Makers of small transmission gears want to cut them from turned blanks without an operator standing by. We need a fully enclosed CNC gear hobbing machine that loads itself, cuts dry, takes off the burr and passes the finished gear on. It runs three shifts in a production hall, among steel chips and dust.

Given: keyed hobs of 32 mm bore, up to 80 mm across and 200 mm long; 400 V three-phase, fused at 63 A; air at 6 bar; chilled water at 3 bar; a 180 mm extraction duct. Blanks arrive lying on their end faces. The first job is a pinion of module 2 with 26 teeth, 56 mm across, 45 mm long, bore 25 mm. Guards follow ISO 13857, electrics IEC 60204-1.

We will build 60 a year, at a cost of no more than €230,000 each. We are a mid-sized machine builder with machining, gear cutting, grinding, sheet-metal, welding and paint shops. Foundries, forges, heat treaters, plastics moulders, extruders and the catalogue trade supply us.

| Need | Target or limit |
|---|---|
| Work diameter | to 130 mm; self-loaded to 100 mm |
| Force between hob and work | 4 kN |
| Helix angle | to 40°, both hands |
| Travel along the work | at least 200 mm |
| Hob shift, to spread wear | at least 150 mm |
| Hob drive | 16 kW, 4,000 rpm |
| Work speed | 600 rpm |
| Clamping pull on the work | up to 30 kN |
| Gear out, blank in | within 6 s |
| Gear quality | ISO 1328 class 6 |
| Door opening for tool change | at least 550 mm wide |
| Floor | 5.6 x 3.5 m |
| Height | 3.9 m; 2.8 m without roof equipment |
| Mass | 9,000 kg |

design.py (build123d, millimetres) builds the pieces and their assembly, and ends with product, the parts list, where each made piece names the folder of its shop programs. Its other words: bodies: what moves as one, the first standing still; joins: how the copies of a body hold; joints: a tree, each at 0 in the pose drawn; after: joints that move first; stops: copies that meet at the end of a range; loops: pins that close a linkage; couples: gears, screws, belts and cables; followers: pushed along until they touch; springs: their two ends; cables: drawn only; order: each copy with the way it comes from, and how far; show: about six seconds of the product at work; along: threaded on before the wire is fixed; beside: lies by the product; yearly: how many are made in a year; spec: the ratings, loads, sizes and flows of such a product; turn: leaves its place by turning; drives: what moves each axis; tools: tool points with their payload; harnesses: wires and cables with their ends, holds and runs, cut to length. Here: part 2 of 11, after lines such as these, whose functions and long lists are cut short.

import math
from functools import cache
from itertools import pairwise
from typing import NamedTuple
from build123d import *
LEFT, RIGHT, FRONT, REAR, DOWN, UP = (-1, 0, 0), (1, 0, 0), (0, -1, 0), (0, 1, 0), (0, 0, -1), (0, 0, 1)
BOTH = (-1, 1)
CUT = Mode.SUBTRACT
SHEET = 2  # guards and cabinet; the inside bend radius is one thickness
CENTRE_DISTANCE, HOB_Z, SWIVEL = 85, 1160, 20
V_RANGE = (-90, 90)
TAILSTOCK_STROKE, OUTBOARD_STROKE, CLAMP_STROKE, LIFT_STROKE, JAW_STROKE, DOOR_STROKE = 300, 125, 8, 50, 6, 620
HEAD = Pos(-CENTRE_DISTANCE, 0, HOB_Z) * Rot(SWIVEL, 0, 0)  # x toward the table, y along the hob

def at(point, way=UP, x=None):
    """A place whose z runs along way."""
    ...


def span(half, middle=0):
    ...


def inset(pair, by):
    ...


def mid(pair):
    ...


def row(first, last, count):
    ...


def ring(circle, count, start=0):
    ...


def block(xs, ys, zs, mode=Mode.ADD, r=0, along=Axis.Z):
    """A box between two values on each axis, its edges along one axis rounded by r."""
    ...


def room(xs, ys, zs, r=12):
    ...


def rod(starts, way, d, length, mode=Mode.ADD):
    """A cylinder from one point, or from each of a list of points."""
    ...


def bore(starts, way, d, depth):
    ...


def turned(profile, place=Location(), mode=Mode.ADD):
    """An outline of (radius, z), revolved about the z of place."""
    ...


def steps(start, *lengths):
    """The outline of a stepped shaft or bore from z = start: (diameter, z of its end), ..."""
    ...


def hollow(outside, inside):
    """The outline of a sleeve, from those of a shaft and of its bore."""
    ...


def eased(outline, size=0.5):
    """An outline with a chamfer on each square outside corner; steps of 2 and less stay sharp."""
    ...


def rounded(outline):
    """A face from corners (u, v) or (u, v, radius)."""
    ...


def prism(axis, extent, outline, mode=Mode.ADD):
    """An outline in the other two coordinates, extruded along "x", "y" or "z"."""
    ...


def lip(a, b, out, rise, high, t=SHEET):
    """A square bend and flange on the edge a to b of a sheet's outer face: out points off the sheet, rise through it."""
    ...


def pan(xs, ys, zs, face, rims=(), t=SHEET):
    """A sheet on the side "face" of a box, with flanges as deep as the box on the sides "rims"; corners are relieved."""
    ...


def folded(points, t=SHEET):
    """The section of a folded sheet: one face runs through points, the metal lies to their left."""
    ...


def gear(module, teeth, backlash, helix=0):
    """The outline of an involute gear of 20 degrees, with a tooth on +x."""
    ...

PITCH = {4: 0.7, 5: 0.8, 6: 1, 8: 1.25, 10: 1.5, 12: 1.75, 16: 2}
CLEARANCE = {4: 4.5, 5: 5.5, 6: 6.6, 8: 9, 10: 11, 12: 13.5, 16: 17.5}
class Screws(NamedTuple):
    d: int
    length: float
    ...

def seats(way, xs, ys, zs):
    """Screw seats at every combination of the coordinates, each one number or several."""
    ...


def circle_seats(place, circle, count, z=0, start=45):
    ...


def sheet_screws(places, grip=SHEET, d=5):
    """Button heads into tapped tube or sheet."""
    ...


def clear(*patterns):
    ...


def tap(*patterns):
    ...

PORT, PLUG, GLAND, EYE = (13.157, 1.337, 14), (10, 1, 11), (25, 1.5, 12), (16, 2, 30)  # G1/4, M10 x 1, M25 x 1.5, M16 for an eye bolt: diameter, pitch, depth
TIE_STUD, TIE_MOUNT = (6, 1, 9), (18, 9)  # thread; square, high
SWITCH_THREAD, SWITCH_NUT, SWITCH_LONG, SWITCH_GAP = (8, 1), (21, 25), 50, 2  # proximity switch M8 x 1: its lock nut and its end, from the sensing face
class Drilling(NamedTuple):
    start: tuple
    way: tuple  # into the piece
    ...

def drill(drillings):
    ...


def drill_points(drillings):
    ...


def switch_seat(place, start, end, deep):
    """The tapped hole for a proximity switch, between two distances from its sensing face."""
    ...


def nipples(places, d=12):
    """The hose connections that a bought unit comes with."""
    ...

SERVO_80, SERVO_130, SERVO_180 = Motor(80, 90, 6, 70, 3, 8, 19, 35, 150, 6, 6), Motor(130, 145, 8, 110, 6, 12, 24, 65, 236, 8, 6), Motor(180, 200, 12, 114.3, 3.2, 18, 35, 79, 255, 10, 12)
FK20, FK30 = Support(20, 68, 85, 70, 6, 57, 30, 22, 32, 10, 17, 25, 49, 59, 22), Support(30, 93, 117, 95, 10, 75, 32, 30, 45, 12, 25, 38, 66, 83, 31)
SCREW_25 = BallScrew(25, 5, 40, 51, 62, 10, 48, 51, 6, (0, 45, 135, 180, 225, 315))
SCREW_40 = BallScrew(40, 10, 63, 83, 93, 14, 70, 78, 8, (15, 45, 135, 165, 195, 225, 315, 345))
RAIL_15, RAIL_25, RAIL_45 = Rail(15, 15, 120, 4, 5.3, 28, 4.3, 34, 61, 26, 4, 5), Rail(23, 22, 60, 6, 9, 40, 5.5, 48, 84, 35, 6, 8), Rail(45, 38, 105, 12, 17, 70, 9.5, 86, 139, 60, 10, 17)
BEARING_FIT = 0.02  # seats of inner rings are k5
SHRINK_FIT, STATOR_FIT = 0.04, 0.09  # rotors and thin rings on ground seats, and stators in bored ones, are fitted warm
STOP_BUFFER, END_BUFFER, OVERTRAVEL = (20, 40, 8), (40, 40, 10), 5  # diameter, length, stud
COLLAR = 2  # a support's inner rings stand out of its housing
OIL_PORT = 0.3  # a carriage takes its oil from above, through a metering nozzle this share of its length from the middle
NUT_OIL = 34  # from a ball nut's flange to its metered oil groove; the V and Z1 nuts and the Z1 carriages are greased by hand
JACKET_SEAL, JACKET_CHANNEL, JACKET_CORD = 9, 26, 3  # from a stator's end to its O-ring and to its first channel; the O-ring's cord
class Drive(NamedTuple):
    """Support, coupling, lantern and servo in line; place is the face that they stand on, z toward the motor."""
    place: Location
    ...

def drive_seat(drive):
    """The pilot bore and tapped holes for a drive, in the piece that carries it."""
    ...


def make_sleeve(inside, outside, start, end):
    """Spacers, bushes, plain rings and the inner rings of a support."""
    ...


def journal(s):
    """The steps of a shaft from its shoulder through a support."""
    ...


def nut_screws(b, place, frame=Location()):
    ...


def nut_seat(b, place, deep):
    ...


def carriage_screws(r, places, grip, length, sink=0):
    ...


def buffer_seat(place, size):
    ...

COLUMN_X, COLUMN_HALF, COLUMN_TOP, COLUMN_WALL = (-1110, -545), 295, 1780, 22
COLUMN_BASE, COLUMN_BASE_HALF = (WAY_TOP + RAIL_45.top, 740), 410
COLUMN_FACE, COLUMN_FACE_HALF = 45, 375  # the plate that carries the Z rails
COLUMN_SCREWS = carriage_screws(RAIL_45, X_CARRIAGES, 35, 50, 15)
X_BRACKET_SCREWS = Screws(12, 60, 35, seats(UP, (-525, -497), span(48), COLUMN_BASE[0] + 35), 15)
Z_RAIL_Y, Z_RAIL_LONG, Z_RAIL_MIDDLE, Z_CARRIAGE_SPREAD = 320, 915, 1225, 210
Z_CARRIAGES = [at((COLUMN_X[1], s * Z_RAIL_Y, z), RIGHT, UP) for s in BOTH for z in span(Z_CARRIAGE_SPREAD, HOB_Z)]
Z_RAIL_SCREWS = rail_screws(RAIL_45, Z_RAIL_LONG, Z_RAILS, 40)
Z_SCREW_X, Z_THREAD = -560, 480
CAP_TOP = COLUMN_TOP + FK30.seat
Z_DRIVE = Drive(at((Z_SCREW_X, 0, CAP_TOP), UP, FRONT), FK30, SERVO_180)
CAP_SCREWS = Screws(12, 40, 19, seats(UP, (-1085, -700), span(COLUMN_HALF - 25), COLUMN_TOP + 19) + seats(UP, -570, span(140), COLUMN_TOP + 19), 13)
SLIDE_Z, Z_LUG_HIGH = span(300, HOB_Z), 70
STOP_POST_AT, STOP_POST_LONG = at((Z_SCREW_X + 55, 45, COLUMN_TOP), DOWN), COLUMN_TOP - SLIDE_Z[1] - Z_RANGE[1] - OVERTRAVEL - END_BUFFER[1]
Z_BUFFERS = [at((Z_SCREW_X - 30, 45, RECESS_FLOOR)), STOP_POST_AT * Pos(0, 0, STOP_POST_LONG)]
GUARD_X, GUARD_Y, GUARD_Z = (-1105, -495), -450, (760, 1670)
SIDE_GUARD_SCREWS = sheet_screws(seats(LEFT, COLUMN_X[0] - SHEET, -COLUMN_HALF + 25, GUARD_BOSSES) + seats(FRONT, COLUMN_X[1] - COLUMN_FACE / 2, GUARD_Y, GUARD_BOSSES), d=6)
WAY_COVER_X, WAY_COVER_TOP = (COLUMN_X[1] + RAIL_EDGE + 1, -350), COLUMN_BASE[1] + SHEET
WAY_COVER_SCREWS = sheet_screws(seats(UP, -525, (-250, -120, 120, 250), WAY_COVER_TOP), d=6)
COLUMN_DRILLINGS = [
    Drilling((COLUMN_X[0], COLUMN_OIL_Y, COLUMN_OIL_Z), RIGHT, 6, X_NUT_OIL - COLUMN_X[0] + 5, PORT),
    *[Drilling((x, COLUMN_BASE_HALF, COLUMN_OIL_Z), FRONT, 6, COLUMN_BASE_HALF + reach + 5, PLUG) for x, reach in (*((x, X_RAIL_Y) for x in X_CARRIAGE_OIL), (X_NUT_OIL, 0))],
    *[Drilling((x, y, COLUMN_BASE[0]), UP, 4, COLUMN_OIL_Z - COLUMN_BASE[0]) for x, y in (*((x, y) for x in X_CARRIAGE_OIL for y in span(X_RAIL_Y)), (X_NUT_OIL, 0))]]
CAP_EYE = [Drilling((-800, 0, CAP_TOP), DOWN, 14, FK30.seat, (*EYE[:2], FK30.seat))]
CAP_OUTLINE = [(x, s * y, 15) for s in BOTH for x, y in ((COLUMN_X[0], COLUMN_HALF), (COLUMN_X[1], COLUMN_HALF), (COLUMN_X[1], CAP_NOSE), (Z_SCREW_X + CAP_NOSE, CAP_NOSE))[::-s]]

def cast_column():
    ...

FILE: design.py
def make_column():
    with BuildPart() as column:
        add(cast_column())
        buffer_seat(Z_BUFFERS[0], END_BUFFER)
        drill(COLUMN_DRILLINGS)
        clear(COLUMN_SCREWS, X_BRACKET_SCREWS)
        tap(Z_RAIL_SCREWS, CAP_SCREWS, SIDE_GUARD_SCREWS, WAY_COVER_SCREWS)
    return column.part


def make_column_cap():
    with BuildPart() as cap:
        prism("z", (COLUMN_TOP, CAP_TOP), rounded(CAP_OUTLINE))
        drive_seat(Z_DRIVE)
        buffer_seat(STOP_POST_AT, END_BUFFER)
        drill(CAP_EYE)
        clear(CAP_SCREWS)
    return cap.part


def studded(d, long):
    """The outline of a post on z = 0 with an M10 stud below it."""
    return eased(steps(-15, (10, -3), (7.6, 0), (d, long)), 1)


def make_stop_post():
    """Holds the upper buffer of the Z axis under the cap."""
    with BuildPart() as post:
        turned(studded(END_BUFFER[0], STOP_POST_LONG))
        buffer_seat(Pos(0, 0, STOP_POST_LONG), END_BUFFER)
        drill([tommy_hole(END_BUFFER[0])])
    return post.part


def tommy_hole(d):
    return Drilling((0, -d / 2, 25), REAR, 8, d)


def make_column_guard():
    with BuildPart() as guard:
        prism("z", GUARD_Z, folded([(COLUMN_X[0] - SHEET, 45 - COLUMN_HALF), (COLUMN_X[0] - SHEET, GUARD_Y), (GUARD_X[1], GUARD_Y), (GUARD_X[1], -COLUMN_FACE_HALF - 5)]))
        bore((GUARD_X[1] - 45, GUARD_Y, GUARD_Z[1] - 45), REAR, 22, SHEET)
        clear(SIDE_GUARD_SCREWS)
    return guard.part


def make_way_cover():
    half, skirt = COLUMN_BASE_HALF + 6, WAY_COVER_TOP - 32
    with BuildPart() as cover:
        pan(WAY_COVER_X, span(half), (skirt, WAY_COVER_TOP), UP, (FRONT, REAR, RIGHT))
        clear(WAY_COVER_SCREWS)
    return cover.part


# ---------------------------------------------------------------- axial slide and A axis

SLIDE_X, SLIDE_HALF = (COLUMN_X[1] + RAIL_45.top, -365), 370
SLIDE_SCREWS = carriage_screws(RAIL_45, Z_CARRIAGES, 45, 60, 100)
Z_LUG_X = (Z_SCREW_X - 55, SLIDE_X[0])
Z_NUT = at((Z_SCREW_X, 0, SLIDE_Z[1]))
Z_NUT_SCREWS = nut_screws(SCREW_40, Z_NUT)
SWIVEL_FACE = at((SLIDE_X[1], 0, HOB_Z), RIGHT)  # z runs along the swivel axis, toward the table
WORM_MODULE, WHEEL_TEETH, WORM_PITCH_D, WHEEL_WIDE, WORM_BACKLASH = 4, 100, 50, 40, 0.4
WORM_ANGLE = math.degrees(math.asin(WORM_MODULE / WORM_PITCH_D))
WORM_LEAD = math.pi * WORM_MODULE / math.cos(math.radians(WORM_ANGLE))
WHEEL_PITCH_D = WHEEL_TEETH * WORM_LEAD / math.pi
WORM_RADII = (WORM_PITCH_D / 2 - 1.25 * WORM_MODULE, WORM_PITCH_D / 2 + WORM_MODULE)
worm_gap = lambda r: WORM_LEAD / 2 + (2 * r - WORM_PITCH_D) * math.tan(math.radians(20))
WHEEL_SEAT, WHEEL_ROOM, SWIVEL_JOURNAL = 35, (424, 80), 180  # depth behind the slide's face; diameter and depth; diameter
WORM_X, WORM_Y = SLIDE_X[1] - WHEEL_SEAT - WHEEL_WIDE / 2, -(WHEEL_PITCH_D + WORM_PITCH_D) / 2
WORM_SEAT, WORM_TURNS, WORM_END = 330, 7, (25, 54, 80)  # above the swivel axis; its lower journal: diameter, from, to below that axis
WORM_BUSH, WORM_SHANK, WORM_PLAY = 32, 37, 0.09  # pressed in, the bush takes up half of this play
A_DRIVE = Drive(at((WORM_X, WORM_Y, HOB_Z + WORM_SEAT), UP, REAR), FK30, SERVO_130)
PLATE_FLANGE, PLATE_BOSS = (480, 20), (440, 40)  # diameter, height over the slide's face
CLAMP_RING, SWIVEL_SEAL_AT, SWIVEL_CORD = (580, 36), 29, 4
SWIVEL_CLAMPS = [SWIVEL_FACE * Rot(0, 0, a) * Pos(255, 0, 0) for a in (60, 120, 240, 300)]  # springs draw their bolts onto the flange, oil frees them
CLAMP_BODY, CLAMP_BOLT = (56, -125, -50), (20, 48, -78)  # diameter, from, to; shank, head, end
CLAMP_POCKET = (CLAMP_BOLT[1] + 0.5, PLATE_FLANGE[1] - 0.2)  # for a bolt's head: diameter, and its floor just below the flange
CLAMP_RING_SCREWS = Screws(12, 40, 23, circle_seats(SWIVEL_FACE, 522, 8, 23, 0), 13)
CLAMP_RING_EYES = [Drilling(tuple(seat.position), LEFT, 6.8, CLAMP_RING[1], (8, PITCH[8], 20)) for seat in circle_seats(SWIVEL_FACE, 522, 4, CLAMP_RING[1], 15)]
WHEEL_SCREWS = Screws(12, 40, WHEEL_WIDE - 18, circle_seats(SWIVEL_FACE * Rot(180, 0, 0), 240, 6, WHEEL_SEAT + WHEEL_WIDE - 18, 0), 18)
SLIDE_COVER_X, SLIDE_COVER_Y, SLIDE_COVER_Z = -335, (-470, -270), (1310, 1950)
SLIDE_COVER_SCREWS = sheet_screws(seats(RIGHT, SLIDE_COVER_X, -320, (HOB_Z + 210, HOB_Z + 280)), d=6)
CLAMP_Y, CLAMP_Z = SWIVEL_CLAMPS[0].position.Y, SWIVEL_CLAMPS[0].position.Z - HOB_Z
CLAMP_OIL_X, SLIDE_OIL_X, SLIDE_OIL_Y, Z_NUT_OIL = SLIDE_X[0] + 20, SLIDE_X[0] + 9, 230, SLIDE_Z[1] - NUT_OIL  # galleries in the back wall
Z_CARRIAGE_OIL = span(Z_CARRIAGE_SPREAD - OIL_PORT * RAIL_45.carriage_long, HOB_Z)
SLIDE_DRILLINGS = [
    *[Drilling((CLAMP_OIL_X, s * CLAMP_Y, SLIDE_Z[1]), DOWN, 5, SLIDE_Z[1] - HOB_Z + CLAMP_Z - 20, mouth) for s, mouth in ((1, PORT), (-1, PLUG))],
    Drilling((CLAMP_OIL_X, SLIDE_HALF, HOB_Z - CLAMP_Z), FRONT, 5, SLIDE_HALF + CLAMP_Y - 20, PLUG),
    Drilling((SLIDE_OIL_X, SLIDE_OIL_Y, SLIDE_Z[1]), DOWN, 5, SLIDE_Z[1] - Z_CARRIAGE_OIL[0] + 5, PORT),
    *[Drilling((SLIDE_OIL_X, SLIDE_HALF, z), FRONT, 5, SLIDE_HALF + reach + 5, PLUG) for z, reach in (*((z, Z_RAIL_Y) for z in Z_CARRIAGE_OIL), (Z_NUT_OIL, 0))],
    *[Drilling((SLIDE_X[0], y, z), RIGHT, 4, SLIDE_OIL_X - SLIDE_X[0]) for y in span(Z_RAIL_Y) for z in Z_CARRIAGE_OIL],
    Drilling((Z_LUG_X[0], 0, Z_NUT_OIL), RIGHT, 6, SLIDE_OIL_X - Z_LUG_X[0] + 4, PLUG),
    Drilling((SLIDE_X[1], WORM_Y, HOB_Z + 205), LEFT, 6, SLIDE_X[1] - WORM_X - FK30.pilot / 2 + 2, PLUG),  # the worm runs in grease, which is topped up here
    Drilling((WORM_X, 0, SLIDE_Z[1]), DOWN, 14, 34, EYE)]


def cast_axial_slide():
    with BuildPart() as slide:
        block(SLIDE_X, span(SLIDE_HALF), SLIDE_Z, r=20, along=Axis.X)
        block((Z_LUG_X[0], Z_LUG_X[1] + 15), span(60), (SLIDE_Z[1] - Z_LUG_HIGH, SLIDE_Z[1]), r=10)
        block((SLIDE_X[0] - 12, SLIDE_X[0] + 15), span(22, SLIDE_OIL_Y), (SLIDE_Z[1] - 35, SLIDE_Z[1]), r=10)  # boss of the oil port
        block(span(75, WORM_X), span(75, WORM_Y), (SLIDE_Z[1] - 15, HOB_Z + WORM_SEAT), r=5)
        block((SLIDE_X[1], SLIDE_COVER_X - SHEET), span(14, -320), (HOB_Z + 190, SLIDE_Z[1]))  # pad for the cover
        turned(steps(SLIDE_X[0] - SLIDE_X[1], (SWIVEL_JOURNAL, -WHEEL_ROOM[1]), (WHEEL_ROOM[0], 0)), SWIVEL_FACE, CUT)
        for ys in ((245, SLIDE_HALF + 20), (-SLIDE_HALF - 20, -285)):
            room((SLIDE_X[0] + 22, SLIDE_X[1] - 32), ys, span(140, HOB_Z))
        room((SLIDE_X[0] + 32, SLIDE_X[1] - 32), span(80), (SLIDE_Z[0] - 20, SLIDE_Z[0] + 62))
    return slide.part


def make_axial_slide():
    with BuildPart() as slide:
        add(cast_axial_slide())
        turned(steps(-WORM_END[2] - 3, (WORM_BUSH, -WORM_END[1]), (FK30.pilot, WORM_SEAT)), Pos(WORM_X, WORM_Y, HOB_Z), CUT)
        for place in SWIVEL_CLAMPS:
            turned(steps(CLAMP_BODY[1], CLAMP_BODY[::2], (CLAMP_BOLT[0] + 1, 0)), place, CUT)
        drive_seat(A_DRIVE)
        nut_seat(SCREW_40, Z_NUT, Z_LUG_HIGH)
        drill(SLIDE_DRILLINGS)
        clear(SLIDE_SCREWS)
        tap(CLAMP_RING_SCREWS, SLIDE_COVER_SCREWS)
    return slide.part


def make_worm_bush():
    d, top, low = WORM_END
    with BuildPart() as bush:
        turned(eased(hollow(steps(-low, (WORM_BUSH + 0.06, -top)), steps(-low, (d, -top)))))
    return bush.part


@cache
def make_swivel_clamp():
    """A cartridge with disc springs and a release piston; the oil comes in by the groove."""
    (d, back, front), groove = CLAMP_BODY, CLAMP_OIL_X - SLIDE_X[1]
    with BuildPart() as clamp:
        turned(eased(steps(back, (d, groove - 4), (d - 6, groove + 4), (d, front)), 1))
        bore((0, 0, front), DOWN, CLAMP_BOLT[0], front - CLAMP_BOLT[2] + 4)
    return clamp.part


@cache
def make_clamp_bolt():
    """Drawn released. Its head bears on the swivel plate's flange first, and under load with its heel on the clamp ring."""
    d, head, end = CLAMP_BOLT
    with BuildPart() as bolt:
        turned(eased(steps(end, (d, PLATE_FLANGE[1]), (head, CLAMP_RING[1])), 1))
        for s in BOTH:  # spanner flats
            block((s * 18, s * head), span(head), (CLAMP_RING[1] - 8, CLAMP_RING[1]), CUT)
    return bolt.part


def make_swivel_plate():
    back = SLIDE_X[0] - SLIDE_X[1] + 3
    outside = steps(back, (SWIVEL_JOURNAL - 0.06, -WHEEL_SEAT), (300, 0.03), (PLATE_FLANGE[0], PLATE_FLANGE[1] - 0.03), PLATE_BOSS)
    with BuildPart() as plate:
        turned(eased(hollow(outside, steps(back, (120, PLATE_BOSS[1]))), 1), SWIVEL_FACE)
        tap(WHEEL_SCREWS, HEAD_SCREWS.placed(HEAD))
    return plate.part


def make_worm_wheel():
    twist = math.degrees(WHEEL_WIDE * math.tan(math.radians(WORM_ANGLE)) / (WHEEL_PITCH_D / 2))
    back = SWIVEL_FACE * Pos(0, 0, -WHEEL_SEAT - WHEEL_WIDE)
    outline = Rot(0, 0, 180 / WHEEL_TEETH - twist / 2) * gear(WORM_MODULE, WHEEL_TEETH, WORM_BACKLASH, WORM_ANGLE)
    with BuildPart() as wheel:
        add(back * Solid.extrude_linear_with_rotation(outline, (0, 0, 0), (0, 0, WHEEL_WIDE), twist))
        turned(steps(0, (SWIVEL_JOURNAL, WHEEL_WIDE)), back, CUT)
        clear(WHEEL_SCREWS)
    return wheel.part


def worm_blank():
    threaded = span(WORM_TURNS * WORM_LEAD / 2, -WORM_SEAT)
    shaft = steps(-WORM_SEAT - WORM_END[2], (WORM_END[0] - WORM_PLAY, 1 - WORM_SEAT - WORM_END[1]), (WORM_SHANK, threaded[0]), (2 * WORM_RADII[1], threaded[1]), (WORM_SHANK, -FK30.seat - COLLAR), *journal(FK30))
    return eased(shaft, 1)


def make_worm():
    """In its drive's frame; one right-hand start."""
    (root, tip), turns = WORM_RADII, WORM_TURNS // 2 + 1
    with BuildPart(mode=Mode.PRIVATE) as groove:
        with BuildSketch(Plane.XZ):
            Polygon(*[(r, s * worm_gap(r) / 2) for r, s in ((root, -1), (tip + 1, -1), (tip + 1, 1), (root, 1))], align=None)
        sweep(path=Wire([Edge.make_helix(WORM_LEAD, WORM_LEAD, root)]), is_frenet=True)
    with BuildPart() as worm:
        turned(worm_blank())
        for k in range(-turns, turns + 1):
            add(Pos(0, 0, (k - 0.5) * WORM_LEAD - WORM_SEAT) * groove.part, mode=CUT)
    return worm.part


def make_clamp_ring():
    lip_bore, (pocket, heel) = PLATE_BOSS[0] + 1, CLAMP_POCKET
    with BuildPart() as clamp:
        turned(eased(hollow(steps(0, CLAMP_RING), steps(0, (PLATE_FLANGE[0] + 1, PLATE_FLANGE[1]), (lip_bore, CLAMP_RING[1]))), 1), SWIVEL_FACE)
        add(SWIVEL_FACE * make_sleeve(lip_bore - 2, PLATE_BOSS[0] + 1.7 * SWIVEL_CORD, *span(2.6, SWIVEL_SEAL_AT)), mode=CUT)
        for place in SWIVEL_CLAMPS:
            turned(steps(0, (CLAMP_BOLT[0] + 1, heel), (pocket, CLAMP_RING[1])), place, CUT)
        drill(CLAMP_RING_EYES)
        clear(CLAMP_RING_SCREWS)
    return clamp.part


def make_slide_cover():
    (near, far), (low, top) = SLIDE_COVER_Y, SLIDE_COVER_Z
    with BuildPart() as cover:
        prism("x", (SLIDE_COVER_X - SHEET, SLIDE_COVER_X), [(near + 2 * SHEET, low), (far, low), (far, top), (near + 105, top), (near + 2 * SHEET, top - 50)])
        lip((SLIDE_COVER_X, near + 2 * SHEET, low), (SLIDE_COVER_X, near + 2 * SHEET, top - 50), FRONT, LEFT, 30)
        clear(SLIDE_COVER_SCREWS)
    return cover.part


# ---------------------------------------------------------------- hob head, in the frame HEAD: V and B axes

HEAD_BACK = SLIDE_X[1] + PLATE_BOSS[1] + CENTRE_DISTANCE
HEAD_Y, HEAD_HALF, WAY_FLOOR, WAY_FACE, WAY_HALF = span(460), 182, -200, -78, 115
KEEPER_THICK, KEEPER_EDGE, WAY_PLAY = 25, 98, 0.03
HEAD_SCREWS = Screws(12, 40, 22, seats(RIGHT, HEAD_BACK + 22, (-170, -90, 90, 170), span(75)), 18, frame=HEAD)
KEEPER_Z = (WAY_HALF + HEAD_HALF) / 2
KEEPER_SCREWS = Screws(12, 40, 12, seats(RIGHT, WAY_FACE + 12, row(*inset(HEAD_Y, 60), 9), span(KEEPER_Z)), 13, frame=HEAD)
KEEPERS = [HEAD, HEAD * Rot(180, 0, 0)]
V_SCREW_X, V_THREAD, SHIFT_Y = -162, 290, (-270, 330)
V_DRIVE = Drive(at((V_SCREW_X, HEAD_Y[1] + FK20.seat, 0), REAR, DOWN), FK20, SERVO_80, HEAD)
V_NUT = at((V_SCREW_X, SHIFT_Y[1], 0), REAR, UP)
V_NUT_SCREWS = nut_screws(SCREW_25, V_NUT, HEAD)
BUFFER_X, BUFFER_Z = -184, 88
BUFFER_LUG = SHIFT_Y[0] + V_RANGE[0] - STOP_BUFFER[1]
SHIFT_BUFFERS = [at((BUFFER_X, BUFFER_LUG, BUFFER_Z), REAR), at((BUFFER_X, HEAD_Y[1], BUFFER_Z), FRONT)]
BUFFER_BLOCK_SCREWS = Screws(8, 35, 23, seats(RIGHT, WAY_FLOOR + 23, BUFFER_LUG - 38, span(12, BUFFER_Z)), 9, frame=HEAD)
END_PLATE_X = (HEAD_BACK + 2, -110)
END_PLATE_SCREWS = Screws(10, 35, 19, seats(REAR, (-215, -135), HEAD_Y[1] + 19, span(KEEPER_Z)), 11, frame=HEAD)
HOB_LINE = at((0, 0, 0), REAR)  # z along the hob
HOB_D, HOB_LONG, HOB_BORE, HOB_MODULE, HOB_GASHES = 80, 200, 32, 2, 12
HOB_ANGLE = math.degrees(math.asin(HOB_MODULE / (HOB_D - 2.5 * HOB_MODULE)))  # the lead angle of its one right-hand start
HOB_LEAD = math.pi * HOB_MODULE / math.cos(math.radians(HOB_ANGLE))
HOB_KEY, KEY_SEAT = (8, 7, 160), 4  # wide, high, long; its depth in the arbor
NOSE, NOSE_CAP, NOSE_HOUSING, MOTOR_HOUSING = 125, (140, 156), (140, 235), (210, 505)  # along the hob; housings: diameter, end
FRONT_BEARING, REAR_BEARING = (70, 110, 20, 20), (60, 95, 18, 20)  # 7014, 7012
FRONT_BEARINGS_AT, REAR_BEARINGS_AT = (160, 180), (498, 516)  # two preloaded pairs
NOSE_AIR, AIR_SLOT = 62, 6  # radius of the nose cap's screws and of its seal air hole; width of the slot that leads on from there
B_STATOR, B_ROTOR, B_MOTOR_AT = (116, 180), (64, 115), (255, 485)
REAR_CAP_END, SPINDLE_END = 545, 575
TAPER_40 = (44.45, 68.4)  # steep taper 7:24, size 40: gauge diameter, length
TAPER_END, SPINDLE_NOSE, SPINDLE_BORE, ARBOR_FLANGE = NOSE + TAPER_40[1], 84, 25, (63.55, NOSE - 3.2)
DRIVE_KEY, DRIVE_KEY_AT = (15.9, 16, 16), 33.5  # DIN 2079: wide, radial, high; the radius of its screw
ARBOR_SLOTS = (22.8, 25)  # floors of the drive slots
DRIVE_KEYS = [Rot(0, 0, a) * Pos(DRIVE_KEY_AT, 0, NOSE) for a in (0, 180)]
DRIVE_KEY_SCREWS = Screws(6, 20, 9, [key * Pos(0, 0, -1) * Rot(180, 0, 0) for key in DRIVE_KEYS], 7, frame=HEAD * HOB_LINE)
RELEASE_STROKE, RELEASE_GAP, GRIPPER_END, GRIPPER_THREAD = 5.5, 1, 270, (14, 1.5, 20)
KNOCK_OUT = 0.5  # the release piston goes on by this much once the gripper meets the pull stud, and frees the taper
GRIPPER_BALL, GRIPPER_RECESS = 7, (30, TAPER_END + 13, TAPER_END + 22.5)
GRIPPER_BALLS = [Rot(0, 0, a) * at((8.98, 0, TAPER_END + 24.52), RIGHT) for a in range(0, 360, 90)]  # z points outward
DRAW_ROD, SPRING_STACK, SPRING_PAIRS = 20, (40, 440, 570), 26
DRAW_ROD_END, ENCODER_WHEEL = SPRING_STACK[2] + 14, (82, 554, 568)
NOSE_CAP_SCREWS = Screws(6, 20, 9, circle_seats(HOB_LINE * Rot(180, 0, 0), 2 * NOSE_AIR, 6, -NOSE_CAP[1] + 9, 0), 7, frame=HEAD)
REAR_CAP_SCREWS = Screws(6, 25, 13, circle_seats(HOB_LINE, 195, 6, MOTOR_HOUSING[1] + 13, 0), 30, frame=HEAD)
RELEASE_D, RELEASE_END, RELEASE_PISTON = 120, 640, (56, 605, 622)
RELEASE_PORT = at((0, RELEASE_PISTON[2] + 4, RELEASE_D / 2))
HOB_ENCODER_SOCKET = at((0, REAR_CAP_END + 28, RELEASE_D / 2 + 14))
RELEASE_SCREWS = Screws(8, 30, 12, circle_seats(HOB_LINE, 140, 4, REAR_CAP_END + 12), frame=HEAD)
OUTBOARD_D, OUTBOARD_Y, OUTBOARD_CAP = 110, (-280, -135), 12
NEEDLE_BEARING, ARBOR_END, OUTBOARD_CAP_BORE = (25, 37, 30), -178, 30  # RNA 6904; the cap holds its ring and clears the arbor's end
KEY_PLACE = at((0, HOB_BORE / 2 - KEY_SEAT, 0), REAR, UP)
DOVETAIL = (16, 40, 40 + 16 / math.tan(math.radians(60)))  # deep, half wide at the mouth and at the floor
TENON_Y = (OUTBOARD_Y[0], OUTBOARD_Y[1] + 45)  # drawn back to free the arbor, the housing is still guided
DOVETAIL_END, DOVETAIL_RUN_OUT, V_SCREW_ROOM = TENON_Y[1] + 30, 104, (SCREW_25.d + 5, SHIFT_Y[1] - 100)
OUTBOARD_CAP_SCREWS = Screws(6, 20, 5, circle_seats(HOB_LINE * Rot(180, 0, 0), 97, 6, -OUTBOARD_Y[0] + 5, 0), 7, frame=HEAD)
TAB_Y, OUTBOARD_RAM_X, OUTBOARD_RAM = (OUTBOARD_Y[0] - 18, OUTBOARD_Y[0]), -135, (48, OUTBOARD_STROKE + 65, 20)  # body diameter and length, rod
TAB_SCREWS = Screws(10, 25, 7, seats(FRONT, OUTBOARD_RAM_X, TAB_Y[1] - 7, 0) + seats(FRONT, WAY_FACE + 2, TAB_Y[1] - 7, span(26)), 11, frame=HEAD)
HEAD_COVER_Y, HEAD_COVER_Z, HEAD_COVER_FACE = (-464, -130), (92, 230), WAY_FACE + KEEPER_THICK + SHEET
HEAD_COVER_SCREWS = Screws(6, 10, SHEET, seats(RIGHT, HEAD_COVER_FACE, (-350, -150), 115), frame=HEAD, button=True)
HEAD_PLATE = ((-330, -225), (150, 205))
MANIFOLD_X, MANIFOLD_Y, MANIFOLD_Z = (-232, -100), (60, 200), (HEAD_HALF, HEAD_HALF + 65)
HEAD_LINES = dict(zip(("way oil", "water in", "release", "water out", "outboard A", "seal air", "outboard B", "blast"), ((x, z) for x in row(-215, -131, 4) for z in inset(MANIFOLD_Z, 17))))
PASSED_ON = [line for line in HEAD_LINES if line not in ("way oil", "blast")]  # these go on to the shift slide
BLAST_PORT, WAY_OIL = (-112, 110, HEAD_LINES["blast"][1]), (HEAD_LINES["way oil"][0], mid(MANIFOLD_Y))
BLAST_PATH, BLAST_BEND, BLAST_TUBE = [BLAST_PORT, (-38, *BLAST_PORT[1:]), (-38, 20, 120), (-18, 5, 56)], 25, (10, 7)
BLAST_SEAT = BLAST_TUBE[0] + 0.1  # the pipe is aimed at the hob and set in retaining compound, which also seals it
MANIFOLD_DRILLINGS = [
    *[Drilling((x, MANIFOLD_Y[0], z), REAR, 9, {"blast": 56, "way oil": 76}.get(line, 71), PORT) for line, (x, z) in HEAD_LINES.items()],
    *[Drilling((HEAD_LINES[line][0], MANIFOLD_Y[1], HEAD_LINES[line][1]), FRONT, 9, 71, PORT) for line in PASSED_ON],
    Drilling((MANIFOLD_X[1], MANIFOLD_Y[0] + 18, HEAD_HALF + 22), LEFT, 5, 9, TIE_STUD),
    Drilling((*WAY_OIL, HEAD_HALF), UP, 6, 17), Drilling((MANIFOLD_X[1], *BLAST_PORT[1:]), LEFT, 7, MANIFOLD_X[1] - HEAD_LINES["blast"][0])]
OIL_GROOVES, OIL_GROOVE = span(95), ((-160, 220), 6, 2)  # in the floor of the ways: their z; from and to, wide, deep
HEAD_DRILLINGS = [Drilling((-173, -110, HEAD_HALF), DOWN, 5, 9, TIE_STUD), Drilling((*WAY_OIL, HEAD_HALF), DOWN, 6, HEAD_HALF + OIL_GROOVES[1] + 5),
                  *[Drilling((WAY_FLOOR - OIL_GROOVE[2], WAY_OIL[1], z), LEFT, 4, WAY_FLOOR - OIL_GROOVE[2] - WAY_OIL[0]) for z in OIL_GROOVES]]
GIB = (6, 12)  # thickness at its two ends: a taper of 1 in 100
gib_seat = lambda y: WAY_HALF - WAY_PLAY - GIB[0] - (GIB[1] - GIB[0]) * (y - SHIFT_Y[0]) / (SHIFT_Y[1] - SHIFT_Y[0])
GIB_WASHER = (8.4, 24, 0, 2)
GIB_STOPS = [at((-112, y, gib_seat(y) - 8), way) for y, way in zip(SHIFT_Y, (FRONT, REAR))]
GIB_SCREWS = Screws(8, 20, 2, [stop * Pos(0, 0, 2) for stop in GIB_STOPS], frame=HEAD)
WIPER = (118, 18, 3)
WIPERS = [at((mid((WAY_FLOOR, WAY_FACE)), y, WAY_PLAY - WAY_HALF), way, x) for y, way, x in zip(SHIFT_Y, (FRONT, REAR), (RIGHT, LEFT))]
WIPER_SCREWS = Screws(5, 10, WIPER[2], [wiper * Pos(x, 11, WIPER[2]) for wiper in WIPERS for x in span(40)], button=True, frame=HEAD)
OIL_BOSS, WATER_PAD = ((WAY_FACE - 5, 18), (NOSE_CAP[1], NOSE_HOUSING[1] + 5), 96), (span(20), (NOSE_HOUSING[1], B_MOTOR_AT[1]), 116)  # x, y, top
RAM_OIL_X, RAM_OIL_Z = -38, 72
RAM_GALLERIES = [(178, -127, -245), (212, -143, -95)]  # y of the port, x of the gallery, y of the groove on the cylinder
RAM_SEAT = Drilling((OUTBOARD_RAM_X, SHIFT_Y[0], 0), REAR, OUTBOARD_RAM[0] - 1.5, OUTBOARD_RAM[1], (OUTBOARD_RAM[0], 1.5, 20))
SHIFT_DRILLINGS = [
    *[Drilling((0, y, WATER_PAD[2]), DOWN, 8, WATER_PAD[2] - B_STATOR[1] / 2 + 2, PORT) for y in inset(B_MOTOR_AT, JACKET_CHANNEL)],
    Drilling((0, 195, OIL_BOSS[2]), DOWN, 5, OIL_BOSS[2] - NOSE_AIR + 1, PORT), Drilling((0, NOSE_CAP[1], NOSE_AIR), REAR, 4, 42),
    *[hole for y, x, groove in RAM_GALLERIES for hole in (
        Drilling((RAM_OIL_X, y, OIL_BOSS[2]), DOWN, 6, OIL_BOSS[2] - RAM_OIL_Z + 4, PORT), Drilling((OIL_BOSS[0][1], y, RAM_OIL_Z), LEFT, 5, OIL_BOSS[0][1] - x + 4, PLUG),
        Drilling((x, SHIFT_Y[0], RAM_OIL_Z), REAR, 6, y - SHIFT_Y[0] + 4, PLUG), Drilling((x, groove, WAY_PLAY - WAY_HALF), UP, 5, WAY_HALF + RAM_OIL_Z + 4, PLUG))]]
MOTOR_CABLE_Y = mid((MOTOR_HOUSING[1], REAR_CAP_END))
REAR_CAP_DRILLINGS = [Drilling((0, MOTOR_CABLE_Y, MOTOR_HOUSING[0] / 2), DOWN, 22, 44, GLAND), Drilling((0, MOTOR_HOUSING[1] - 8, 72), REAR, 18, 26)]
REAR_CAP_HOLDS = [Drilling((x, REAR_CAP_END, z), FRONT, 6.8, 48) for x, _, z in (seat.position for seat in RELEASE_SCREWS.seats)]  # drilled through, to hold it on the mill
SUCTION, SUCTION_HIGH = at((-165, mid(MANIFOLD_Y), MANIFOLD_Z[1])), 85
SUCTION_SCREWS = Screws(5, 10, 3, [SUCTION * Pos(-8, y, 3) for y in span(56)], button=True, frame=HEAD)
MANIFOLD_SCREWS = Screws(8, 70, 56, seats(UP, (-201, -145), inset(MANIFOLD_Y, 30), HEAD_HALF + 56), 9, frame=HEAD)


def cast_swivel_head():
    with BuildPart() as head:
        block((HEAD_BACK, WAY_FACE), HEAD_Y, span(HEAD_HALF))
        chamfer(head.edges().filter_by(Axis.Y).group_by(Axis.X)[0], 8)
        block((WAY_FLOOR, WAY_FACE), HEAD_Y, span(WAY_HALF), CUT)
        for y in (-345, -125, 345):  # cored pockets
            room((WAY_FLOOR + 5, WAY_FACE - 40), span(70, y), (-HEAD_HALF - 20, -WAY_HALF - 25), 15)
        room((WAY_FACE - 50, WAY_FACE + 20), (HEAD_Y[0] - 20, HEAD_Y[0] + 42), (KEEPER_Z - 12, HEAD_HALF + 20))  # way for the conduit's leads
    return head.part


def make_swivel_head():
    ys, wide, deep = OIL_GROOVE
    with BuildPart() as head:
        add(cast_swivel_head())
        with BuildSketch(Plane.YZ.offset(WAY_FLOOR)):
            with Locations(*[(mid(ys), z) for z in OIL_GROOVES]):
                SlotOverall(ys[1] - ys[0], wide)
        extrude(amount=-deep, mode=CUT)
        drill(HEAD_DRILLINGS)
        clear(HEAD_SCREWS)
        tap(KEEPER_SCREWS, END_PLATE_SCREWS, MANIFOLD_SCREWS, BUFFER_BLOCK_SCREWS)
    return head.part


def make_buffer_block():
    """Carries the front buffer of the V axis."""
    with BuildPart() as stop:
        block((WAY_FLOOR, BUFFER_X + 16), (BUFFER_LUG - 55, BUFFER_LUG), span(24, BUFFER_Z), r=3, along=Axis.X)
        buffer_seat(SHIFT_BUFFERS[0], STOP_BUFFER)
        clear(BUFFER_BLOCK_SCREWS)
    return stop.part


@cache
def make_keeper():
    """Holds the shift slide on its ways; drawn as the upper one."""
    with BuildPart() as keeper:
        block((WAY_FACE, WAY_FACE + KEEPER_THICK), HEAD_Y, (KEEPER_EDGE, HEAD_HALF))
        chamfer(keeper.edges().filter_by(Axis.Y).group_by(Axis.X)[-1], 2)
        clear(KEEPER_SCREWS)
        tap(HEAD_COVER_SCREWS)
    return keeper.part


def make_head_end_plate():
    with BuildPart() as plate:
        block(END_PLATE_X, (HEAD_Y[1], HEAD_Y[1] + FK20.seat), span(HEAD_HALF - 10), r=8, along=Axis.Y)
        buffer_seat(SHIFT_BUFFERS[1], STOP_BUFFER)
        drive_seat(V_DRIVE)
        clear(END_PLATE_SCREWS)
    return plate.part


def dovetail(play):
    deep, mouth, floor = DOVETAIL
    return [(WAY_FACE, play - mouth), (WAY_FACE, mouth - play), (WAY_FACE - deep + play, floor - play), (WAY_FACE - deep + play, play - floor)]


SPINDLE_ROOM = [(FRONT_BEARING[1], FRONT_BEARINGS_AT[1] + FRONT_BEARING[2]), (100, B_MOTOR_AT[0] - 8), (B_STATOR[1] - 8, B_MOTOR_AT[0]), (B_STATOR[1] - STATOR_FIT, B_MOTOR_AT[1]), (B_STATOR[1], MOTOR_HOUSING[1])]


def cast_shift_slide():
    with BuildPart() as slide:
        prism("x", inset((WAY_FLOOR, WAY_FACE), WAY_PLAY), [*((y, WAY_PLAY - WAY_HALF) for y in SHIFT_Y), *((y, gib_seat(y)) for y in SHIFT_Y[::-1])])
        block((WAY_FACE - 5, 0), (NOSE_CAP[1], NOSE_HOUSING[1]), span(NOSE_HOUSING[0] / 2))
        turned(steps(NOSE_CAP[1], NOSE_HOUSING, MOTOR_HOUSING), HOB_LINE)
        for xs, ys, top in (OIL_BOSS, WATER_PAD):
            block(xs, ys, (0, top))
        turned(steps(NOSE_CAP[1], *SPINDLE_ROOM), HOB_LINE, CUT)
        room((WAY_FLOOR - 20, WAY_FACE - 34), (-55, 110), (-80, 55), 15)  # cored from the back
    return slide.part


def make_shift_slide():
    with BuildPart() as slide:
        add(cast_shift_slide())
        prism("y", (SHIFT_Y[0], DOVETAIL_END), dovetail(0), CUT)
        bore((WAY_FACE, DOVETAIL_END, 0), LEFT, DOVETAIL_RUN_OUT, DOVETAIL[0])  # the dovetail cutter runs out here
        drill([RAM_SEAT])
        nut_seat(SCREW_25, V_NUT, SCREW_25.nut_long)
        bore((V_SCREW_X, SHIFT_Y[1], 0), FRONT, *V_SCREW_ROOM)
        drill(SHIFT_DRILLINGS)
        tap(NOSE_CAP_SCREWS, REAR_CAP_SCREWS, GIB_SCREWS, WIPER_SCREWS, SWITCH_BRACKET_SCREWS)
    return slide.part


def make_gib():
    """Takes up the play of the shift slide; a screw and washer at each end set it."""
    with BuildPart() as gib:
        prism("x", inset((WAY_FLOOR, WAY_FACE), 0.1), [*((y, gib_seat(y)) for y in SHIFT_Y), *((y, WAY_HALF - WAY_PLAY) for y in SHIFT_Y[::-1])])
    return gib.part


@cache
def make_way_wiper():
    """Its lip lies on y = 0."""
    long, high, thick = WIPER
    with BuildPart() as wiper:
        prism("x", span(long / 2), [(2, 0), (high, 0), (high, thick), (5, thick), (0, 2 * thick), (0, thick + 1)])
        bore([(x, 11, 0) for x in span(40)], UP, CLEARANCE[WIPER_SCREWS.d], thick)
    return wiper.part


def taper_40(d):
    """The point of the taper's outline that has this diameter."""
    return d / 2, NOSE + (TAPER_40[0] - d) * 24 / 7


def make_hob_spindle():
    """Along z, like the pieces that turn with it."""
    front, rear = FRONT_BEARINGS_AT[1] + FRONT_BEARING[2], REAR_BEARINGS_AT[1] + REAR_BEARING[2]
    outside = steps(NOSE, (SPINDLE_NOSE, FRONT_BEARINGS_AT[0]), (FRONT_BEARING[0] + BEARING_FIT, front - 2), (FRONT_BEARING[0] - 3, front + 2), (FRONT_BEARING[0], front + 22), (FRONT_BEARING[0] - 3, B_MOTOR_AT[0]),
                    (B_ROTOR[0] + SHRINK_FIT, REAR_BEARINGS_AT[0]), (REAR_BEARING[0] + BEARING_FIT, rear - 2), (REAR_BEARING[0] - 3, rear + 2), (REAR_BEARING[0], ENCODER_WHEEL[1]), (55 + BEARING_FIT, SPINDLE_END))
    inside = [(0, NOSE), taper_40(TAPER_40[0]), taper_40(SPINDLE_BORE), (SPINDLE_BORE / 2, SPINDLE_END), (0, SPINDLE_END)]
    with BuildPart() as spindle:
        turned(eased(hollow(outside, inside), 1))
        turned([*steps(SPRING_STACK[1], (SPRING_STACK[0] + 1, SPINDLE_END - 1))[:-1], (SPRING_STACK[0] / 2 + 1.5, SPINDLE_END), (0, SPINDLE_END)], mode=CUT)
        add(make_sleeve(SPINDLE_BORE - 1, *GRIPPER_RECESS), mode=CUT)  # here the gripper's balls let go
        block(span(SPINDLE_NOSE), span(DRIVE_KEY[0] / 2), (NOSE, NOSE + DRIVE_KEY[2] / 2), CUT)
        tap(DRIVE_KEY_SCREWS)
    return spindle.part


@cache
def make_drive_key():
    wide, radial, high = DRIVE_KEY
    with BuildPart() as key:
        block(span(radial / 2), span(wide / 2), span(high / 2), r=1.5)
        clear(DRIVE_KEY_SCREWS.placed(DRIVE_KEYS[0].inverse()))
    return key.part


def air_slot(place, radii, deep):
    """Leads the seal air inward under a cap; the x of place points outward, its z into the cap."""
    with BuildSketch(Plane(place).offset(deep), mode=Mode.PRIVATE) as slot:
        with Locations((mid(radii), 0)):
            SlotCenterToCenter(radii[1] - radii[0], AIR_SLOT)
    extrude(slot.sketch, -20, mode=CUT)


def make_nose_cap():
    """Seal air blows out through the gap round the spindle's nose."""
    gap = SPINDLE_NOSE + 0.6
    with BuildPart() as cap:
        turned(eased(hollow(steps(NOSE_CAP[0], (NOSE_HOUSING[0], NOSE_CAP[1]), (FRONT_BEARING[1] - 0.1, FRONT_BEARINGS_AT[0])), steps(NOSE_CAP[0], (gap, NOSE_CAP[1] - 3), (100, FRONT_BEARINGS_AT[0])))), HOB_LINE)
        for y in (3, 8):
            add(HOB_LINE * make_sleeve(gap - 1, gap + 4, NOSE_CAP[0] + y, NOSE_CAP[0] + y + 2), mode=CUT)
        air_slot(at((0, NOSE_CAP[1], 0), FRONT, UP), (46, NOSE_AIR), 2)
        clear(NOSE_CAP_SCREWS)
    return cap.part

def make_rear_cap():
    start = MOTOR_HOUSING[1] - 8
    with BuildPart() as cap:
        turned(eased(hollow(steps(start, (B_STATOR[1] - 0.03, MOTOR_HOUSING[1]), (MOTOR_HOUSING[0], REAR_CAP_END)), steps(start, (REAR_BEARING[1], REAR_CAP_END))), 1), HOB_LINE)
        drill(REAR_CAP_DRILLINGS + REAR_CAP_HOLDS)
        drill_points(REAR_CAP_DRILLINGS[:1])
        clear(REAR_CAP_SCREWS)
        tap(RELEASE_SCREWS)
    return cap.part


def make_release_unit():
    """The encoder's reading head and the tool release cylinder in one housing.."""
    with BuildPart() as unit:
        turned(eased(steps(REAR_CAP_END, (160, REAR_CAP_END + 12), (RELEASE_D, RELEASE_END)), 1), HOB_LINE)
        turned(steps(REAR_CAP_END, (90, SPINDLE_END + 15), (DRAW_ROD + 0.1, RELEASE_PISTON[1] - RELEASE_STROKE - RELEASE_GAP - KNOCK_OUT), (RELEASE_PISTON[0] + 0.1, RELEASE_PISTON[2]), (20, RELEASE_PISTON[2] + 8)), HOB_LINE, CUT)
        nipples([RELEASE_PORT])
        turned(steps(-15, (12, 0)), HOB_ENCODER_SOCKET)  # M12
        turned(steps(-RELEASE_D / 2, (5, 0)), RELEASE_PORT, CUT)
        clear(RELEASE_SCREWS)
    return unit.part


def make_release_piston():
    d, start, end = RELEASE_PISTON
    with BuildPart() as piston:
        turned(eased(steps(DRAW_ROD_END + RELEASE_GAP, (DRAW_ROD, start), (d, end))))
    return piston.part


def make_encoder_wheel(inside, outside, start, end):
    with BuildPart() as wheel:
        turned(eased(hollow(steps(start, (outside, end - 4), (outside - 12, end)), steps(start, (inside, end)))))
    return wheel.part


def make_draw_rod():
    d, _, long = GRIPPER_THREAD
    with BuildPart() as draw:
        turned(eased(steps(GRIPPER_END - long, (d, GRIPPER_END - 3), (d - 2.4, GRIPPER_END), (DRAW_ROD, DRAW_ROD_END)), 1))
    return draw.part


def make_spring_stack():
    """Pairs of disc springs, facing each other in turn."""
    d, start, end = SPRING_STACK
    inner, outer, faces, cone = DRAW_ROD / 2 + 0.2, d / 2, row(start, end, SPRING_PAIRS + 1), 0.5
    notches = lambda first, rim, root: [p for z in faces[first:-1:2] for p in ((rim, z - cone), (root, z), (rim, z + cone))]
    with BuildPart() as stack:
        turned([(inner, start + cone), (outer - 1, start), (outer, start), *notches(1, outer, inner + 1), (outer, end), (inner, end), *notches(2, inner, outer - 1)[::-1]])
    return stack.part


def make_pull_stud():
    """MAS 403 P40T-1."""
    with BuildPart() as stud:
        turned([*steps(-25, (16, -5), (17, 0), (23, 6), (10, 25.5))[:-1], (7.5, 28), (7.5, 32), (5.5, 35), (0, 35)], Pos(0, 0, TAPER_END))
        for s in BOTH:
            block((s * 9.5, s * 12), span(12), (TAPER_END, TAPER_END + 6), CUT)
    return stud.part


def gripper_blank():
    mouth, (d, _, long) = TAPER_END + 17, GRIPPER_THREAD
    return eased([*steps(TAPER_END + 35 + RELEASE_STROKE, (15.25, mouth))[:-1], *steps(mouth, (SPINDLE_BORE - 0.08, GRIPPER_END))[1:-1], *steps(GRIPPER_END, (d, GRIPPER_END - long - 4))[1:]])


BALL_SEAT = 5.2  # depth of a ball's hole: the drill's point leaves two lips, which keep the ball in when the arbor is out
GRIPPER_HOLES = [Drilling((x, y, GRIPPER_BALLS[0].position.Z), way, GRIPPER_BALL + 0.1, BALL_SEAT) for (x, y), way in zip(ring(SPINDLE_BORE, 4), (LEFT, FRONT, RIGHT, REAR))]


def make_tool_gripper():
    """Its four balls close behind the pull stud's knob as the rod draws them into the spindle's bore."""
    with BuildPart() as gripper:
        turned(gripper_blank())
        drill(GRIPPER_HOLES)
        drill_points(GRIPPER_HOLES)
    return gripper.part


@cache
def make_ball(d):
    with BuildPart() as ball:
        Sphere(d / 2)
    return ball.part


def make_hob_arbor():
    """Its shank is an SK40 of ISO 7388-1."""
    half, (flange, back) = HOB_LONG / 2, ARBOR_FLANGE
    shaft = steps(ARBOR_END, (NEEDLE_BEARING[0] - 0.03, -half - 30), (30, -half - 9), (27.6, -half - 6), (HOB_BORE, half), (flange, back), (TAPER_40[0], NOSE))
    with BuildPart() as arbor:
        turned(eased([*shaft[:-1], taper_40(TAPER_40[0] - TAPER_40[1] * 7 / 24), (0, TAPER_END)], 1))
        turned(steps(TAPER_END - 34, (16, TAPER_END - 8.2), (17, TAPER_END)), mode=CUT)
        for s, floor in zip(BOTH, ARBOR_SLOTS):
            block((s * floor, s * flange), span(8.05), (half, back), CUT)
        add(KEY_PLACE * make_hob_key(), mode=CUT)
    return arbor.part


def make_spacer(inside, outside, start, end):
    with BuildPart() as spacer:
        turned(eased(hollow(steps(start, (outside, end)), steps(start, (inside, end)))))
    return spacer.part


def make_hob_spacer():
    return make_spacer(HOB_BORE + 0.05, 48, -HOB_LONG / 2 - 12, -HOB_LONG / 2)


@cache
def make_hob_key():
    wide, high, long = HOB_KEY
    with BuildPart() as key:
        with BuildSketch():
            SlotOverall(long, wide)
        extrude(amount=high)
    return key.part


def make_hob():
    """Its rows of teeth follow the thread, with a gap on +x at z = 0. Their relief is straight."""
    tip, root, land = HOB_D / 2, HOB_D / 2 - 2.5 * HOB_MODULE, 12
    core, count = root - 4, int(HOB_LONG / 2 // HOB_LEAD)
    teeth = [(r, (k + 0.5 + f) * HOB_LEAD) for k in range(-count, count) for r, f in ((root, -0.39), (tip, -0.1), (tip, 0.1), (root, 0.39))]
    relief = Vector(-0.25, -1, -math.tan(math.radians(HOB_ANGLE))) * land
    with BuildPart(mode=Mode.PRIVATE) as rack:
        with BuildSketch(Plane.XZ):
            Polygon((core - 2, teeth[0][1]), *teeth, (core - 2, teeth[-1][1]), align=None)
        extrude(amount=relief.length, dir=relief.normalized())
    with BuildPart() as hob:
        add(make_sleeve(HOB_BORE, 2 * core, *span(HOB_LONG / 2)))
        add([Rot(0, 0, 360 * turn) * Pos(0, 0, HOB_LEAD * turn) * rack.part for turn in row(-0.5, 0.5, HOB_GASHES + 1)[1:]])
        block(span(HOB_KEY[0] / 2 + 0.05), (0, HOB_BORE / 2 + 3.3), span(HOB_LONG / 2), CUT)  # keyway
    return hob.part


OUTBOARD_FACE, OUTBOARD_FOOT, OUTBOARD_WEB, OUTBOARD_GROOVES = WAY_FACE + WAY_PLAY, (16, 85), 48, (-255, -215, -175)  # its foot: thick, half wide
OUTBOARD_LEDGE, SWITCH_X, BRACKET_SHEET = 15, OUTBOARD_RAM_X - 15, 5  # the edge of the outboard plate that its two switches see
OUTBOARD_TAB = [*((OUTBOARD_FACE + OUTBOARD_FOOT[0], z, 1) for z in span(OUTBOARD_FOOT[1])), (OUTBOARD_FACE - 12, OUTBOARD_FOOT[1], 3), (OUTBOARD_RAM_X, OUTBOARD_LEDGE, 12),
                (OUTBOARD_RAM_X - 22, OUTBOARD_LEDGE, 3), (OUTBOARD_RAM_X - 22, -OUTBOARD_FOOT[1], 3)]
OUTBOARD_SWITCHES = [at((SWITCH_X, mid(TAB_Y) - stroke, OUTBOARD_LEDGE + SWITCH_GAP)) for stroke in (0, OUTBOARD_STROKE)]
BRACKET_TOP, CONDUIT_D = OUTBOARD_LEDGE + SWITCH_GAP + SWITCH_NUT[0], 14
BRACKET_SEATS = [switch_seat(place, SWITCH_NUT[0], SWITCH_NUT[0] - BRACKET_SHEET, BRACKET_SHEET) for place in OUTBOARD_SWITCHES]
CONDUIT_ENDS = [(SWITCH_X, mid(TAB_Y) - OUTBOARD_STROKE - 36, 74), (-100, HEAD_COVER_Y[0], KEEPER_Z)]  # in the bracket and in the head cover
SWITCH_BRACKET_SCREWS = Screws(5, 16, BRACKET_SHEET, seats(FRONT, span(7, SWITCH_X), SHIFT_Y[0] - BRACKET_SHEET, BRACKET_TOP + 17), button=True, frame=HEAD)
OUTBOARD_TENON = [(OUTBOARD_FACE, 0.06 - DOVETAIL[1]), (OUTBOARD_FACE, DOVETAIL[1] - 0.06), *dovetail(0.06)[2:]]
OUTBOARD_STAND = [(x, s * z) for s in BOTH for x, z in ((OUTBOARD_FACE, OUTBOARD_FOOT[1]), *((OUTBOARD_FACE + OUTBOARD_FOOT[0], z) for z in (OUTBOARD_FOOT[1], OUTBOARD_WEB)), (0, OUTBOARD_WEB))[::-s]]
OUTBOARD_SEAL, OUTBOARD_FILLET, OUTBOARD_SEAT_END = (25, 35, 7), 12.5, ARBOR_END + NEEDLE_BEARING[2] + 3
outboard_groove = lambda y: (span(8, y), (OUTBOARD_D / 2 - 6, OUTBOARD_D))


def make_outboard_housing():
    with BuildPart() as housing:
        with BuildSketch(mode=Mode.PRIVATE) as barrel:
            Circle(OUTBOARD_D / 2)
            Polygon(*OUTBOARD_STAND, align=None)
            fillet([v for v in barrel.vertices() if abs(abs(v.Y) - OUTBOARD_WEB) < 0.01], OUTBOARD_FILLET)
        prism("y", OUTBOARD_Y, barrel.sketch)
        prism("y", TENON_Y, OUTBOARD_TENON)
        turned(steps(OUTBOARD_Y[0], (NEEDLE_BEARING[1], OUTBOARD_SEAT_END), (OUTBOARD_SEAL[1], OUTBOARD_Y[1])), HOB_LINE, CUT)
        for y in OUTBOARD_GROOVES:  # ribs between these grooves give off heat
            block(span(30), *outboard_groove(y), CUT)
        tap(OUTBOARD_CAP_SCREWS, TAB_SCREWS)
    return housing.part


def make_outboard_plate():
    """Joins the housing to the rod of its cylinder."""
    with BuildPart() as plate:
        prism("y", TAB_Y, rounded(OUTBOARD_TAB))
        clear(TAB_SCREWS)
    return plate.part


def make_switch_bracket():
    """Carries the outboard bearing's two switches, and the end of the conduit for their leads."""
    _, end, eye = CONDUIT_ENDS[0]
    low = BRACKET_TOP - BRACKET_SHEET
    with BuildPart() as bracket:
        prism("x", span(15, SWITCH_X), folded([(end, eye + 14), (end, low), (SHIFT_Y[0], low), (SHIFT_Y[0], BRACKET_TOP + 26)], BRACKET_SHEET))
        bore(CONDUIT_ENDS[0], REAR, CONDUIT_D, BRACKET_SHEET)
        drill(BRACKET_SEATS)
        clear(SWITCH_BRACKET_SCREWS)
    return bracket.part


def make_shaft_seal(d, outside, wide):
    with BuildPart() as seal:
        turned([(outside / 2, 0), (outside / 2, wide), (d / 2 + 1, wide), (d / 2, 2), (d / 2 + 1.5, 1), (d / 2 + 2, wide - 1.5), (outside / 2 - 1.2, wide - 1.5), (outside / 2 - 1.2, 0)])
    return seal.part


OUTBOARD_CAP_DRILLINGS = [Drilling((0, OUTBOARD_Y[0] - OUTBOARD_CAP - 5, 0), REAR, 9, 30, PLUG)]  # grease goes in here


def make_outboard_cap():
    face, end = OUTBOARD_Y[0] - OUTBOARD_CAP, ARBOR_END + 3
    with BuildPart() as cap:
        turned(eased(steps(face - 5, (20, face), (OUTBOARD_D, OUTBOARD_Y[0]), (NEEDLE_BEARING[1] - 0.1, end))), HOB_LINE)
        bore((0, end, 0), FRONT, OUTBOARD_CAP_BORE, end - OUTBOARD_Y[0] - 10)
        drill(OUTBOARD_CAP_DRILLINGS)
        clear(OUTBOARD_CAP_SCREWS)
    return cap.part


def make_outboard_cylinder():
    with BuildPart() as cylinder:
        turned(steps(0, (OUTBOARD_RAM[0], 17), (RAM_SEAT.d - 0.05, RAM_SEAT.depth)), at(RAM_SEAT.start, REAR))
        bore((OUTBOARD_RAM_X, SHIFT_Y[0], 0), REAR, OUTBOARD_RAM[2] + 0.1, OUTBOARD_RAM[1] - 10)
        for _, _, y in RAM_GALLERIES:  # oil grooves
            add(at((OUTBOARD_RAM_X, y, 0), REAR) * make_sleeve(RAM_SEAT.d - 4, OUTBOARD_RAM[0] + 1, -4, 4), mode=CUT)
    return cylinder.part


def make_outboard_rod():
    with BuildPart() as ram:
        rod((OUTBOARD_RAM_X, TAB_Y[1], 0), REAR, OUTBOARD_RAM[2], OUTBOARD_RAM[1] - 2)
        tap(TAB_SCREWS)
    return ram.part
